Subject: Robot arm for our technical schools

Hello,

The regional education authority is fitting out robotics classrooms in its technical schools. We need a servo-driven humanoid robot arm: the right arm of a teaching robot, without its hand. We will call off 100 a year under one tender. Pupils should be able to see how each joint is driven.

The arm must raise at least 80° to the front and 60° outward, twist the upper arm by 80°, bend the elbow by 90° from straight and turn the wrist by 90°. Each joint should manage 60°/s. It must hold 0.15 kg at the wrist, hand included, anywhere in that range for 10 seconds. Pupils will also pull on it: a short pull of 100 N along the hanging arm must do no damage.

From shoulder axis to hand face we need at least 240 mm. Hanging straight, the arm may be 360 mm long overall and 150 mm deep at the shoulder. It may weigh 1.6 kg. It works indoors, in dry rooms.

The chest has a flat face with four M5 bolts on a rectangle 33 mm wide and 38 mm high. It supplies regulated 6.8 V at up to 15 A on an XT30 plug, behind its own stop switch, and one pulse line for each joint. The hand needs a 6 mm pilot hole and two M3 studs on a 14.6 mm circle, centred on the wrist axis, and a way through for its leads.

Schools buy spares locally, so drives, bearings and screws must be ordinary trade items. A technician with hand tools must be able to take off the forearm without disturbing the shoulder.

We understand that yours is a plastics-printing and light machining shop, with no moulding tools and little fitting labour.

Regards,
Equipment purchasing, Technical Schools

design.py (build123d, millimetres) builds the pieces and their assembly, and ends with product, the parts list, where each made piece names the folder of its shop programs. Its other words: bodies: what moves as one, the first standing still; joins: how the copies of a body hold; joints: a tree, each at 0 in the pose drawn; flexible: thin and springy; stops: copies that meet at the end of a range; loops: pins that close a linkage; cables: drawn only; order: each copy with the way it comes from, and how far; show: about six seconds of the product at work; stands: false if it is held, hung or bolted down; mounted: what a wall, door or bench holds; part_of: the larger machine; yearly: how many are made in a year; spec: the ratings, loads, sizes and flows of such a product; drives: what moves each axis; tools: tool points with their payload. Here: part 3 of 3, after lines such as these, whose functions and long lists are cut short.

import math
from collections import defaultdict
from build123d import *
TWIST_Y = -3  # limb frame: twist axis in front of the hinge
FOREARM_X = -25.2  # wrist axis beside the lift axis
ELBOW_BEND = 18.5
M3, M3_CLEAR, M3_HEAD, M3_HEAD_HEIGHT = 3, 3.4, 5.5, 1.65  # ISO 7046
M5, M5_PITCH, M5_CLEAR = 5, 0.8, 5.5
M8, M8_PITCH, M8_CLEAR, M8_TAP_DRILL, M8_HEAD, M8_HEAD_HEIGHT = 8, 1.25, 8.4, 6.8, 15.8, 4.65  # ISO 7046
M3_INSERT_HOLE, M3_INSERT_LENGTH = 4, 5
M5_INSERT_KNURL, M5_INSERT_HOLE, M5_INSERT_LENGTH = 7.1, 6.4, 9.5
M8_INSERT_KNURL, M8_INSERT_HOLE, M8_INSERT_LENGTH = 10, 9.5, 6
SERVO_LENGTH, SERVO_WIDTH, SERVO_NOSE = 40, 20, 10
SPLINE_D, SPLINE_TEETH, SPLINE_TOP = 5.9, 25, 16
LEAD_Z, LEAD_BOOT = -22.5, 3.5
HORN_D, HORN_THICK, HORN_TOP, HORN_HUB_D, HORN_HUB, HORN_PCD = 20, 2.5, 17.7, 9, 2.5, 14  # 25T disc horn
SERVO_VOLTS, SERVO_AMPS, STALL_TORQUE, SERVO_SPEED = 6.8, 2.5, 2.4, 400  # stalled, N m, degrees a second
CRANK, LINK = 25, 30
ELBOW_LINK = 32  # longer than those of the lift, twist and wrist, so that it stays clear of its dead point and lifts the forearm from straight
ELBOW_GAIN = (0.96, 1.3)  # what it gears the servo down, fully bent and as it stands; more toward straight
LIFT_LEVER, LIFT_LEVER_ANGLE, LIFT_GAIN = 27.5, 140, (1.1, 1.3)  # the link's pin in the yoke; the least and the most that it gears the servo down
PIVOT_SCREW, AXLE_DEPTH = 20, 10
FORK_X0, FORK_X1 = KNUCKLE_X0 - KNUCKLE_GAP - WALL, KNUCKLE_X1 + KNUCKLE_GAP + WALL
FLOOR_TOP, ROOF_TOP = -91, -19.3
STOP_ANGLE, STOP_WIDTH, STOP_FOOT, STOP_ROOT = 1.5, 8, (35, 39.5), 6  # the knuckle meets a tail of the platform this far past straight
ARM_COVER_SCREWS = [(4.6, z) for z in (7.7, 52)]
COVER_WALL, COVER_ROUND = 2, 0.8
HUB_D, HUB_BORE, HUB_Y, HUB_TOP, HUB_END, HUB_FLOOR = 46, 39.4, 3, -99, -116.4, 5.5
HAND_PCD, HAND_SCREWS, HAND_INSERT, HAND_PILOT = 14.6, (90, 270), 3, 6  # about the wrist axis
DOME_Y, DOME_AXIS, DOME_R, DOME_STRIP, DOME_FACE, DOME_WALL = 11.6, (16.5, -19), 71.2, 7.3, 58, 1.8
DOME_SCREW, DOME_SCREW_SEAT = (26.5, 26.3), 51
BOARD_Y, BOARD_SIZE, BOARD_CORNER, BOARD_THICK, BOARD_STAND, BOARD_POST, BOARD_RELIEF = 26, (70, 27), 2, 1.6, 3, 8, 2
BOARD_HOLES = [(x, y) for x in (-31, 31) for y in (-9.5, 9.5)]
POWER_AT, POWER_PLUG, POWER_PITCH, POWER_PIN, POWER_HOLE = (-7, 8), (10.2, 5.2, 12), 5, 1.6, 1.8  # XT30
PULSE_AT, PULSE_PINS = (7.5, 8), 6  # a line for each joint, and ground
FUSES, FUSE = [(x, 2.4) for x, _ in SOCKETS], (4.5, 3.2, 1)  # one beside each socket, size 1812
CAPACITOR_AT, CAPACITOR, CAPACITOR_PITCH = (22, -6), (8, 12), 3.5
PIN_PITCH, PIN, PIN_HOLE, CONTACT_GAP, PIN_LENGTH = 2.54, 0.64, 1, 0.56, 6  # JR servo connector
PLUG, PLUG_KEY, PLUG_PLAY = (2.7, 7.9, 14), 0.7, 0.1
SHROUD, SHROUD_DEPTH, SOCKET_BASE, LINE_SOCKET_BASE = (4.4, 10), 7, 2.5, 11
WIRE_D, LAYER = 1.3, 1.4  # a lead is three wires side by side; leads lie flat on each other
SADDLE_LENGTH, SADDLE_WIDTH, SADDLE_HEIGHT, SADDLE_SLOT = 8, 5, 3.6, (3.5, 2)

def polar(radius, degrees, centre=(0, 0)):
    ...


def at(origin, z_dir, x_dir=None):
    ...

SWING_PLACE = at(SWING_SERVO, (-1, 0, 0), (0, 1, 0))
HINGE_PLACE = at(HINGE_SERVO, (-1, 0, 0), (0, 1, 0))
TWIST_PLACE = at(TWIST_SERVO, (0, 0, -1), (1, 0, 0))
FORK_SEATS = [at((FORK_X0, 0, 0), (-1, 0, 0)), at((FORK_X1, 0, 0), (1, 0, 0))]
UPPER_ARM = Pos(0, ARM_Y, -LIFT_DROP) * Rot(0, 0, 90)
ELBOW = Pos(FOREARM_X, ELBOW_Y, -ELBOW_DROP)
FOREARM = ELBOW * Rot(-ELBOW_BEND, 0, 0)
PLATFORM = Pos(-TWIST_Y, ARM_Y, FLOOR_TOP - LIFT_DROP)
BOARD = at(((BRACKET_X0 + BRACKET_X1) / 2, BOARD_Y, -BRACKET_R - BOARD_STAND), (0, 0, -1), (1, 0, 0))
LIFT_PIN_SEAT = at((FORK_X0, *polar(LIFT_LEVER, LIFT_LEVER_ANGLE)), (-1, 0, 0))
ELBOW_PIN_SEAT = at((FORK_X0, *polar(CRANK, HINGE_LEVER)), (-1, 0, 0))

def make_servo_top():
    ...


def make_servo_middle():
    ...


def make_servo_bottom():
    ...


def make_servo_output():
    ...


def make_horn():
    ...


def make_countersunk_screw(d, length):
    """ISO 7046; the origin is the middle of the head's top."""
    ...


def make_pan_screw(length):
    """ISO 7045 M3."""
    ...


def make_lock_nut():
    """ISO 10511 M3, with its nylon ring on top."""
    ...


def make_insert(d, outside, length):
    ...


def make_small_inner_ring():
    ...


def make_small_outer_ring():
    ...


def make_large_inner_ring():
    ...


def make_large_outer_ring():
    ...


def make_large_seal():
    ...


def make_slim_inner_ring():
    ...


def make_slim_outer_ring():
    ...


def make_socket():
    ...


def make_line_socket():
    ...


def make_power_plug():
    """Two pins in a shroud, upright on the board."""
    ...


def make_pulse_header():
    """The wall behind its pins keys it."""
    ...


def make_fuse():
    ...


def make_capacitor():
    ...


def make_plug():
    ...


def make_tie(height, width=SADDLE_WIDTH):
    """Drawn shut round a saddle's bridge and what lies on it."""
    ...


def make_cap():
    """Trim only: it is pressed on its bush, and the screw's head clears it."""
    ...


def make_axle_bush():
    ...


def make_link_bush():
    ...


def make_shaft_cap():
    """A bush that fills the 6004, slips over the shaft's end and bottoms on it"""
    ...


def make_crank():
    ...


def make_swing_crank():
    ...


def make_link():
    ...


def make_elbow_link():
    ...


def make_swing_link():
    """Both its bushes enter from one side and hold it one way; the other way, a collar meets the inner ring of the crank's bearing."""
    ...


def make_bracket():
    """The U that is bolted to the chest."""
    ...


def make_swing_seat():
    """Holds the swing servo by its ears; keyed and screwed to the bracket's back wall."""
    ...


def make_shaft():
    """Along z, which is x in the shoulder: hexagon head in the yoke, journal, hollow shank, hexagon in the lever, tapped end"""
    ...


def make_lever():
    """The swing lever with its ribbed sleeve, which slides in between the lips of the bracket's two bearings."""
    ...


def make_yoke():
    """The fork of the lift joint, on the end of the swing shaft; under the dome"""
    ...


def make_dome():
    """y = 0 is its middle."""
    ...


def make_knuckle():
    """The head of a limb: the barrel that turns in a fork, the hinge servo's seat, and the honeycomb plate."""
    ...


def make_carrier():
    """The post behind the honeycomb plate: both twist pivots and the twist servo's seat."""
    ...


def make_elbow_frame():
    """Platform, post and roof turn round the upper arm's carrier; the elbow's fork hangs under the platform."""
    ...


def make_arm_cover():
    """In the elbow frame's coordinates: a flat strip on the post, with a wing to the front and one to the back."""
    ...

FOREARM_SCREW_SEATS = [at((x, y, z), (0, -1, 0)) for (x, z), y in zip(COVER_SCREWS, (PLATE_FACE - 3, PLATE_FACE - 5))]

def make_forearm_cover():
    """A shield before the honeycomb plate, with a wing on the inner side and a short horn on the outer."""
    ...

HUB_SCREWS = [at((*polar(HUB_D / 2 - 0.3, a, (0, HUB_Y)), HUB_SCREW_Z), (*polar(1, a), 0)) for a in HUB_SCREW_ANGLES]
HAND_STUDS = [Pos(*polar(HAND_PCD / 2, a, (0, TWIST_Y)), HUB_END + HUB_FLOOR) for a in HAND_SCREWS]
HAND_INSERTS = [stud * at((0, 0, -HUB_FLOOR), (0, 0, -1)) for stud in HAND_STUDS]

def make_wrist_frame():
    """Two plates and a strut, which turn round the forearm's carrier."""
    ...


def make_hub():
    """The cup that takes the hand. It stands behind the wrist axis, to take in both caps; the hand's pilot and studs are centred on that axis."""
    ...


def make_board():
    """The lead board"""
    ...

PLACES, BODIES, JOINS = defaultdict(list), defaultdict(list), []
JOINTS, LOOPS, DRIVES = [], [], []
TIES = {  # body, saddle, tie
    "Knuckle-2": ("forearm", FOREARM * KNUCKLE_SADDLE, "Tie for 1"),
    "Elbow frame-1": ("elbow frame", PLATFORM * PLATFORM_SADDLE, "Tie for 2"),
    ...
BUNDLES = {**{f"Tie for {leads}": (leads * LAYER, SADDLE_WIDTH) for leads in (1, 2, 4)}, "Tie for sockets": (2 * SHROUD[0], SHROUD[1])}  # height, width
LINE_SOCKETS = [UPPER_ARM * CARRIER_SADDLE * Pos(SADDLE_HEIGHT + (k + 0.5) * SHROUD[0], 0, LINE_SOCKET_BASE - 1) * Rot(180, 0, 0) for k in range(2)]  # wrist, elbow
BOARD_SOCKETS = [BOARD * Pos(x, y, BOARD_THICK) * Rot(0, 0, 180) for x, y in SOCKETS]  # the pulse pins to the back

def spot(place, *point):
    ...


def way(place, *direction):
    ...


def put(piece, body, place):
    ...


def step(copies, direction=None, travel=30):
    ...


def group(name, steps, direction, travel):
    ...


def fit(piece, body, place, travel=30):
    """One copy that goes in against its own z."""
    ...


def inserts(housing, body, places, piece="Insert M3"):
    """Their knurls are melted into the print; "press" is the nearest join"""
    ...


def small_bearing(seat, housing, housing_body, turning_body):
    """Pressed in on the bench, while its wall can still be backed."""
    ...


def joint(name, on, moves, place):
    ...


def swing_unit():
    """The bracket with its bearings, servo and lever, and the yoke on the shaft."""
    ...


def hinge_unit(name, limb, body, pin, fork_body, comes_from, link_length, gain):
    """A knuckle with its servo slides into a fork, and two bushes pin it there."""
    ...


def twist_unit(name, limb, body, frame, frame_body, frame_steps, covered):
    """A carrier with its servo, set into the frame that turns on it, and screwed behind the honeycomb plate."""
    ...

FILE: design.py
def wiring():
    """The lead board with its sockets, the two extension leads' sockets on the upper arm, the plugs, and the ties."""
    board = put("Lead board", "base", BOARD)
    sockets = [put("Socket", "base", place) for place in BOARD_SOCKETS]
    soldered = [("XT30 plug", POWER_AT), ("Pulse header", PULSE_AT), ("Capacitor", CAPACITOR_AT), *[("Fuse", place) for place in FUSES]]
    parts = sockets + [put(piece, "base", BOARD * Pos(*place, BOARD_THICK)) for piece, place in soldered]
    JOINS.extend([part, board, "solder"] for part in parts)
    steps = group("board", [step(board), step(parts, way(BOARD), 6)], way(BOARD), 10)
    steps.append(step([put("Pan screw M3x6", "base", BOARD * Pos(x, y, BOARD_THICK)) for x, y in BOARD_HOLES], way(BOARD), 10))
    plugs = [fit("Plug", "base", place * Pos(0, 0, SOCKET_BASE), 12) for place in BOARD_SOCKETS]
    line_sockets = [put("Line socket", "upper arm", place) for place in LINE_SOCKETS]
    JOINS.extend([socket, "Tie for sockets-1", "tie"] for socket in line_sockets)
    steps += [step(socket, way(place, 1, 0, 0), 12) for socket, place in zip(line_sockets, LINE_SOCKETS)]
    plugs += [fit("Plug", "upper arm", place * Pos(0, 0, LINE_SOCKET_BASE), 8) for place in LINE_SOCKETS]
    JOINS.extend([plug["put"][0], socket, "press"] for plug, socket in zip(plugs, sockets + line_sockets))  # held by its contacts
    for piece, (body, place, size) in TIES.items():
        tie = put(size, body, place)
        JOINS.append([tie, piece, "tie"])
        steps.append({"put": [tie], "in_place": "tied"})
    return steps + plugs


def arm():
    """The linkages lie open and can pinch a finger. To change a servo, the forearm comes off by three screws with their bushes, two plugs and a tie."""
    steps = swing_unit()
    joint("lift", "shoulder", "upper arm", UPPER_ARM * at((0, 0, 0), (1, 0, 0)))
    steps += hinge_unit("lift", UPPER_ARM, "upper arm", UPPER_ARM * LIFT_PIN_SEAT, "shoulder", [-1, 0, 0], LINK, LIFT_GAIN)

    joint("twist", "upper arm", "elbow frame", UPPER_ARM * Pos(0, TWIST_Y, FLOOR_TOP))
    elbow_frame = put("Elbow frame", "elbow frame", PLATFORM)
    cover_seats = [PLATFORM * at((FOREARM_X + FORK_X0 + TWIST_Y, y, z), (-1, 0, 0)) for y, z in ARM_COVER_SCREWS]
    fork = [small_bearing(ELBOW * seat, elbow_frame, "elbow frame", body) for seat, body in zip(FORK_SEATS + [ELBOW_PIN_SEAT], ("forearm", "forearm", "elbow link"))]
    steps += twist_unit("twist", UPPER_ARM, "upper arm", elbow_frame, "elbow frame", inserts(elbow_frame, "elbow frame", cover_seats) + fork, False)

    joint("elbow", "elbow frame", "forearm", FOREARM * at((0, 0, 0), (-1, 0, 0)))
    steps += hinge_unit("elbow", FOREARM, "forearm", ELBOW * ELBOW_PIN_SEAT, "elbow frame", [0, 0, -1], ELBOW_LINK, ELBOW_GAIN)

    joint("wrist", "forearm", "wrist frame", FOREARM * Pos(0, TWIST_Y, FLOOR_TOP))
    wrist_frame = put("Wrist frame", "wrist frame", FOREARM)
    hub_inserts = [FOREARM * screw * Pos(0, 0, (HUB_BORE - HUB_D) / 2) for screw in HUB_SCREWS]
    steps += twist_unit("wrist", FOREARM, "forearm", wrist_frame, "wrist frame", inserts(wrist_frame, "wrist frame", hub_inserts), True)
    hub = [step(put("Hub", "wrist frame", FOREARM)), *inserts("Hub-1", "wrist frame", [FOREARM * place for place in HAND_INSERTS], f"Insert M3x{HAND_INSERT}")]
    hub.append(step([put("Screw M3x12", "wrist frame", FOREARM * stud) for stud in HAND_STUDS], way(FOREARM), 25))
    steps += group("hub", hub, way(FOREARM, 0, 0, -1), 20) + [fit("Screw M3x8", "wrist frame", FOREARM * screw, 12) for screw in HUB_SCREWS]

    steps += wiring()
    steps.append(step(put("Forearm cover", "forearm", FOREARM), way(FOREARM, 0, -1, 0), 40))
    steps += [fit("Screw M3x16", "forearm", FOREARM * seat, 20) for seat in FOREARM_SCREW_SEATS]
    steps.append(step(put("Arm cover", "elbow frame", PLATFORM), [-1, 0, 0], 45))
    steps += [fit("Screw M3x8", "elbow frame", seat * Pos(0, 0, COVER_WALL), 10) for seat in cover_seats]
    steps.append(step(put("Dome", "shoulder", Pos(0, DOME_Y)), [0, 0, 1], 90))
    return steps + [fit(f"Screw M3x{length}", "shoulder", at((DOME_SCREW[0], DOME_Y + side * (DOME_SCREW_SEAT - 1), DOME_SCREW[1]), (0, side, 0)), 26) for side, length in ((-1, 20), (1, 12))]


ORDER = arm()


# ---- The leads' way: up the back of the arm, with a loop at each joint
WIRE_COLOURS = {-1: "#f2c200 plastic", 0: "#e03c10 plastic", 1: "#6b3410 plastic"}  # pulse, supply, ground


def ribbon(*stations):
    """Stations are (body, place) or (body, point). A point heads between its neighbours, and the ribbon keeps its lie."""
    points = [p.position if isinstance(p, Location) else Vector(p) for _, p in stations]
    laid = [stations[0]]
    for k, (body, place) in enumerate(stations[1:], 1):
        free = not isinstance(place, Location)
        along = ((points[k] - points[k - 1]).normalized() + (points[k + 1] - points[k]).normalized()).normalized() if free else place.z_axis.direction
        before = laid[-1][1]
        up = before.x_axis.direction + before.y_axis.direction.cross(along)
        if free:
            place = at(points[k], along, up - along * up.dot(along))
        laid.append((body, place * Rot(0, 0, 180 * (place.x_axis.direction.dot(up) < 0))))
    return laid


def boot(body, servo):
    place = servo * at((SERVO_NOSE + LEAD_BOOT, 0, LEAD_Z), (1, 0, 0), (0, 0, -1))
    return [(body, place), (body, place * Pos(0, 0, 2))]


def tied(piece):
    body, saddle, size = TIES[piece]
    return [(body, saddle * Pos(SADDLE_HEIGHT + BUNDLES[size][0] / 2, 0, z)) for z in (-SADDLE_LENGTH / 2, SADDLE_LENGTH / 2)]


def via(body, *points, frame=Pos()):
    return [(body, tuple((frame * Pos(*point)).position)) for point in points]


def stacked(start, stations, end, layer):
    """One lead's share of a bundle between start and end; stations are (body, place, number of leads there)."""
    laid = ribbon(start, *[station[:2] for station in stations], ("base", end))[1:-1]
    return [(body, place * Pos((layer - (count - 1) / 2) * LAYER, 0, 0)) for (body, place), (*_, count) in zip(laid, stations) if layer < count]


def lead(stations, body, plug, spread=WIRE_D):
    """Three wires along the stations, into the back of a plug; spread is their pitch where they start."""
    end = plug * Pos(0, 0, PLUG[2]) * Rot(180, 0, 0)
    stations = ribbon(*stations, (body, end))[:-1]
    if stations[-1][1].y_axis.direction.dot(end.y_axis.direction) < 0:  # half a turn brings its colours to their pins
        stations[-3:] = [(on, place * Rot(0, 0, turn)) for (on, place), turn in zip(stations[-3:], (45, 110, 180))]
    pitches = [spread] + [WIRE_D] * (len(stations) - 1) + [PIN_PITCH]
    return [{"d": WIRE_D, "finish": colour, "through": [[on, spot(place, 0, side * pitch, 0), way(place)] for (on, place), pitch in zip(stations + [(body, end)], pitches)]}
            for side, colour in WIRE_COLOURS.items()]


def leads():
    """Each servo keeps its own 300 mm lead and plug. Those of the forearm end on the upper arm, in the sockets of two extension leads."""
    wrist = boot("forearm", FOREARM * TWIST_PLACE) + via("forearm", (47.5, 15.5, -26), (41.5, 19.8, -4), frame=FOREARM) + tied("Knuckle-2")
    lower = (via("forearm", (11, 62, -158), (-2, 69, -169), (-20, 69, -168)) + via("elbow frame", (-26, 70, -152), (-15, 67, -137), (-6.5, 57, -126)) + tied("Elbow frame-1")
             + via("elbow frame", (-6, 59, -97), (-13, 69, -92)) + via("upper arm", (-28, 65, -94), (-34, 47, -89)))
    cables = []
    for k, (start, socket) in enumerate(zip([wrist, boot("forearm", FOREARM * HINGE_PLACE)], LINE_SOCKETS)):
        shared = stacked(wrist[-1], [(*station, 2) for station in lower], LINE_SOCKETS[0], k)
        cables += lead(start + shared, "upper arm", socket * Pos(0, 0, LINE_SOCKET_BASE))
    outlets = [("upper arm", socket * Rot(180, 0, 0)) for socket in LINE_SOCKETS]
    three = via("upper arm", (-17, 59, -26))
    four = (via("shoulder", (-6, 65, -12), (6, 64, -2)) + tied("Yoke-1") + via("shoulder", (35, 61, -17), (42, 60, -40), (54, 57, -58))
            + via("base", (65, 52, -53), (66, 43, -40)) + tied("Bracket-1") + via("base", (70, 16, -40), (80, 18, -46)))
    upper = [(*station, 3) for station in three] + [(*station, 4) for station in four]
    starts = [
        boot("upper arm", UPPER_ARM * HINGE_PLACE) + via("upper arm", (-46, 45, 4), (-40, 55, -3), (-20, 63, -13)),
        boot("upper arm", UPPER_ARM * TWIST_PLACE) + via("upper arm", (-16, 51, -40)),
        outlets[1:] + via("upper arm", (-31, 44, -36)),
        outlets[:1] + via("upper arm", (-28, 43, -37)),
    ]
    for k, (start, socket) in enumerate(zip(starts, BOARD_SOCKETS)):
        shared = stacked(outlets[0], upper, BOARD * Pos(0, 0, 30), 3 - k)
        fan = via("base", (12, -3, 19.5 + LAYER * k), (5, 0, 22 + LAYER * k), frame=socket)
        cables += lead(start + shared + fan, "base", socket * Pos(0, 0, SOCKET_BASE), WIRE_D if k < 2 else PIN_PITCH)
    swing = via("base", (134.5, 23.4, 25.3), (134.5, 25, 15), (134.5, 20, -8), (132, 10, -24), (128, 9, -42), (127, 17, -55), (124, 28, -57))
    return cables + lead(boot("base", SWING_PLACE) + swing, "base", BOARD_SOCKETS[-1] * Pos(0, 0, SOCKET_BASE))


def copies(piece, shape):
    return [place * shape for place in PLACES[piece]]


if __name__ == "__main__":
    assembly = Compound(children=[
        *copies("Bracket", make_bracket()),  # Bracket
        *copies("Swing seat", make_swing_seat()),  # Swing seat
        *copies("Lever", make_lever()),  # Lever
        *copies("Shaft", make_shaft()),  # Shaft
        *copies("Shaft cap", make_shaft_cap()),  # Shaft cap
        *copies("Swing crank", make_swing_crank()),  # Swing crank
        *copies("Swing link", make_swing_link()),  # Swing link
        *copies("Yoke", make_yoke()),  # Yoke
        *copies("Dome", make_dome()),  # Dome
        *copies("Knuckle", make_knuckle()),  # Knuckle
        *copies("Carrier", make_carrier()),  # Carrier
        *copies("Elbow frame", make_elbow_frame()),  # Elbow frame
        *copies("Arm cover", make_arm_cover()),  # Arm cover
        *copies("Forearm cover", make_forearm_cover()),  # Forearm cover
        *copies("Wrist frame", make_wrist_frame()),  # Wrist frame
        *copies("Hub", make_hub()),  # Hub
        *copies("Crank", make_crank()),  # Crank
        *copies("Link", make_link()),  # Link
        *copies("Elbow link", make_elbow_link()),  # Elbow link
        *copies("Cap", make_cap()),  # Cap
        *copies("Axle bush", make_axle_bush()),  # Axle bush
        *copies("Link bush", make_link_bush()),  # Link bush
        *copies("Lead board", make_board()),  # Lead board
        *copies("Servo top", make_servo_top()),  # Servo top
        *copies("Servo middle", make_servo_middle()),  # Servo middle
        *copies("Servo bottom", make_servo_bottom()),  # Servo bottom
        *copies("Servo output", make_servo_output()),  # Servo output
        *copies("Horn", make_horn()),  # Horn
        *copies("Bearing 6800 outer ring", make_small_outer_ring()),  # Bearing 6800 outer ring
        *copies("Bearing 6800 inner ring", make_small_inner_ring()),  # Bearing 6800 inner ring
        *copies("Bearing 6004 outer ring", make_large_outer_ring()),  # Bearing 6004 outer ring
        *copies("Bearing 6004 inner ring", make_large_inner_ring()),  # Bearing 6004 inner ring
        *copies("Bearing 6004 seal", make_large_seal()),  # Bearing 6004 seal
        *copies("Bearing 6804 outer ring", make_slim_outer_ring()),  # Bearing 6804 outer ring
        *copies("Bearing 6804 inner ring", make_slim_inner_ring()),  # Bearing 6804 inner ring
        *copies("Screw M8x20", make_countersunk_screw(M8, PIVOT_SCREW)),  # Screw M8x20
        *copies("Screw M3x8", make_countersunk_screw(M3, 8)),  # Screw M3x8
        *copies("Screw M3x10", make_countersunk_screw(M3, 10)),  # Screw M3x10
        *copies("Screw M3x12", make_countersunk_screw(M3, 12)),  # Screw M3x12
        *copies("Screw M3x16", make_countersunk_screw(M3, 16)),  # Screw M3x16
        *copies("Screw M3x20", make_countersunk_screw(M3, 20)),  # Screw M3x20
        *copies("Screw M3x25", make_countersunk_screw(M3, 25)),  # Screw M3x25
        *copies("Pan screw M3x6", make_pan_screw(6)),  # Pan screw M3x6
        *copies("Pan screw M3x20", make_pan_screw(20)),  # Pan screw M3x20
        *copies("Nut M3", make_lock_nut()),  # Nut M3
        *copies("Insert M3", make_insert(M3, M3_INSERT_HOLE, M3_INSERT_LENGTH)),  # Insert M3
        *copies("Insert M3x3", make_insert(M3, M3_INSERT_HOLE, HAND_INSERT)),  # Insert M3x3
        *copies("Insert M5", make_insert(M5, M5_INSERT_HOLE, M5_INSERT_LENGTH)),  # Insert M5
        *copies("Insert M8", make_insert(M8, M8_INSERT_HOLE, M8_INSERT_LENGTH)),  # Insert M8
        *copies("Socket", make_socket()),  # Socket

        *copies("Line socket", make_line_socket()),  # Line socket
        *copies("Plug", make_plug()),  # Plug
        *copies("XT30 plug", make_power_plug()),  # XT30 plug
        *copies("Pulse header", make_pulse_header()),  # Pulse header
        *copies("Fuse", make_fuse()),  # Fuse
        *copies("Capacitor", make_capacitor()),  # Capacitor
        *copies("Tie for 1", make_tie(*BUNDLES["Tie for 1"])),  # Tie for 1
        *copies("Tie for 2", make_tie(*BUNDLES["Tie for 2"])),  # Tie for 2
        *copies("Tie for 4", make_tie(*BUNDLES["Tie for 4"])),  # Tie for 4
        *copies("Tie for sockets", make_tie(*BUNDLES["Tie for sockets"])),  # Tie for sockets
    ])

GREY = "#c4c4c4 plastic"
SERVO = f"hobby servo standard 60 g, digital, 180 deg, metal gears, {SERVO_VOLTS} V, {STALL_TORQUE} N m, {SERVO_AMPS} A"
LARGE_BEARING = "ball bearing 6004-2RS, 20 x 42 x 12"


def printed(*names):
    return {name: {"folder": name.lower().replace(" ", "_"), "material": "PETG", "finish": GREY} for name in names}


def countersunk(d, length):
    pitch, head = {M3: (0.5, M3_HEAD_HEIGHT), M8: (M8_PITCH, M8_HEAD_HEIGHT)}[d]
    thread = {"male": True, "d": d, "pitch": pitch, "from": [0, 0, -head], "to": [0, 0, -length]}
    return {"bought": f"countersunk screw ISO 7046 M{d}x{length}, cross recess, with locking patch", "material": "steel", "finish": "nickel", "threads": [thread]}


def heat_set(d, pitch, knurl, hole, length):
    thread = {"male": False, "d": d, "pitch": pitch, "from": [0, 0, 0], "to": [0, 0, -length]}
    return {"bought": f"heat-set insert M{d} x {length}, knurled, {knurl} over the knurl, for a {hole} hole", "material": "brass", "finish": "brass", "threads": [thread]}


def tapped_m3(x, y, z0, z1):
    return {"male": False, "d": M3, "pitch": 0.5, "from": [x, y, z0], "to": [x, y, z1]}


product = {
    "name": "Servo-driven humanoid robot arm, right",
    "yearly": 100,
    "pieces": {
        **printed("Bracket", "Swing seat", "Lever", "Swing crank", "Swing link", "Yoke", "Dome", "Knuckle", "Carrier", "Elbow frame",
                  "Arm cover", "Forearm cover", "Wrist frame", "Hub", "Crank", "Link", "Elbow link", "Cap"),
        **{name: {"folder": name.lower().replace(" ", "_"), "material": "aluminium 6061-T6", "finish": "aluminium"} for name in ("Shaft", "Shaft cap", "Axle bush", "Link bush")},
        "Lead board": {"folder": "lead_board", "material": "FR4", "finish": "green plastic"},
        "Servo top": {"bought": SERVO, "material": "pa6, glass-filled", "finish": "black plastic", "grams": 22},
        "Servo middle": {"bought": SERVO, "material": "aluminium", "finish": "#e8002f paint", "grams": 32},
        "Servo bottom": {"bought": SERVO, "material": "pa6, glass-filled", "finish": "black plastic", "grams": 4},
        "Servo output": {"bought": SERVO, "material": "brass", "finish": "brass", "grams": 2, "threads": [tapped_m3(0, 0, SPLINE_TOP, SPLINE_TOP - 6)]},
        "Horn": {"bought": "servo disc horn 25T, 20 mm, 4 x M3", "material": "aluminium", "finish": "aluminium", "grams": 2.1,
                 "threads": [tapped_m3(*polar(HORN_PCD / 2, 45 + 90 * k), HORN_TOP, HORN_TOP - HORN_THICK) for k in range(4)]},
        "Bearing 6800 outer ring": {"bought": "BEARING 6800", "grams": 3.8},
        "Bearing 6800 inner ring": {"bought": "BEARING 6800", "grams": 1.7},
        "Bearing 6804 outer ring": {"bought": "BEARING 6804", "grams": 12.5},
        "Bearing 6804 inner ring": {"bought": "BEARING 6804", "grams": 5.5},
        "Bearing 6004 outer ring": {"bought": LARGE_BEARING, "material": "steel", "finish": "nickel", "grams": 50},
        "Bearing 6004 inner ring": {"bought": LARGE_BEARING, "material": "steel", "finish": "nickel", "grams": 17},
        "Bearing 6004 seal": {"bought": LARGE_BEARING, "material": "rubber NBR", "finish": "#555555 plastic", "grams": 1},
        f"Screw M8x{PIVOT_SCREW}": countersunk(M8, PIVOT_SCREW),
        **{f"Screw M3x{length}": countersunk(M3, length) for length in (8, 10, 12, 16, 20, 25)},
        "Pan screw M3x6": {"bought": "ISO7045 M3x6"},
        "Pan screw M3x20": {"bought": "ISO7045 M3x20"},
        "Nut M3": {"bought": "ISO10511 M3"},
        "Insert M3": {"bought": "INSERT M3x5", "finish": "nickel"},
        "Insert M3x3": {"bought": "INSERT M3x3"},
        "Insert M5": heat_set(M5, M5_PITCH, M5_INSERT_KNURL, M5_INSERT_HOLE, M5_INSERT_LENGTH),
        "Insert M8": heat_set(M8, M8_PITCH, M8_INSERT_KNURL, M8_INSERT_HOLE, M8_INSERT_LENGTH),
        "Socket": {"bought": "board header for JR servo plugs, 3 pins, shrouded and keyed, 3 A", "material": "pa66 with gilt brass pins", "finish": "black plastic", "grams": 0.4},
        "Line socket": {"bought": "socket of a JR servo extension lead, 300 mm, 3 x 22 AWG, 3 A", "material": "pa66 with gilt brass pins", "finish": "black plastic", "grams": 0.8},
        "Plug": {"bought": "JR servo plug, 3 pins, keyed, 3 A, as it comes on the lead", "material": "pa66 with gilt brass contacts", "finish": "black plastic", "grams": 0.4},
        "XT30 plug": {"bought": "XT30 plug for boards, upright, with pins, 15 A", "material": "pa66 with gilt brass pins", "finish": "#f2c200 plastic", "grams": 1.2},
        "Pulse header": {"bought": "board header 2.54 mm, 6 pins, keyed", "material": "pa66 with gilt brass pins", "finish": "black plastic", "grams": 0.8},
        "Fuse": {"bought": "resettable fuse, size 1812, holds 1.25 A, 16 V", "material": "FR4", "finish": "green plastic", "grams": 0.1},
        "Capacitor": {"bought": "electrolytic capacitor 1000 uF, 10 V, 8 x 12, upright", "material": "aluminium", "finish": "black plastic", "grams": 1.2},
        **{name: {"bought": f"cable tie 2.5 x 100, nylon, 80 N, round {height:.1f} x {width} mm", "material": "pa66", "finish": "black plastic", "grams": 0.2, "flexible": True}
           for name, (height, width) in BUNDLES.items()},
    },
    "bodies": dict(BODIES),
    "joins": JOINS,
    "joints": JOINTS,
    "stops": [{"joint": "elbow", "at": -ELBOW_BEND - STOP_ANGLE, "between": ["Knuckle-2", "Elbow frame-1"]}],
    "loops": LOOPS,
    "drives": DRIVES,
    "tools": [{"on": "Hub-1", "at": spot(FOREARM, 0, TWIST_Y, HUB_END), "payload_kg": 0.15}],
    # One rail: 6.8 V, 15 A, from the fused, regulated supply in the chest, through the chest's latching stop button, which cuts all drives,
    # to the XT30 plug J6 of the lead board; there 1000 uF, and for each servo a resettable fuse that holds 1.25 A, its current at rated torque,
    # passes the short peaks, and opens on a stall or a fault, under the plugs' 3 A. The controller and its PWM board are in the chest and plug into J7.
    # Each servo holds its own driver and potentiometer, and stalls at 2.5 A; its lead is 3 x 22 AWG (ground, supply, pulse):
    # lift to J1, twist to J2, elbow to J3 and wrist to J4, each of these two through an extension lead, swing to J5. There are no brakes, fans or other sensors.
    # The hand is sold apart, with its own leads to the chest: they leave the hub at the back, are tied to the strut, and then follow these.
    "cables": leads(),
    "order": ORDER,
    "show": [
        {"move": {"swing": 35, "elbow": 55}, "seconds": 1.3},
        {"move": {"swing": 80, "elbow": 0, "wrist": 70}, "seconds": 1.3},
        {"move": {"swing": 45, "lift": 55, "elbow": 65, "wrist": -20}, "seconds": 1.3},
        {"move": {"swing": 25, "lift": 20, "twist": 65, "wrist": 50}, "seconds": 1.3},
        {"move": {"swing": 0, "lift": 0, "twist": 0, "elbow": 0, "wrist": 0}, "seconds": 1.5},
    ],
    "stands": False,
    "mounted": ["Bracket-1"],
    "part_of": "humanoid teaching robot",
    "spec": {
        "grams": 1200,
        "volts": SERVO_VOLTS,
        # A hand's short pull, not a lasting load. The servos give way to it until the arm hangs in line with it, the elbow at most on its stop.
        # It then hangs on the lower bearing of each twist joint; strut and post only steady it.
        "loads": [{"on": "Hub-1", "newtons": 100, "way": [0, 0, -1], "at": spot(FOREARM, 0, TWIST_Y, HUB_END)}],
    },
}
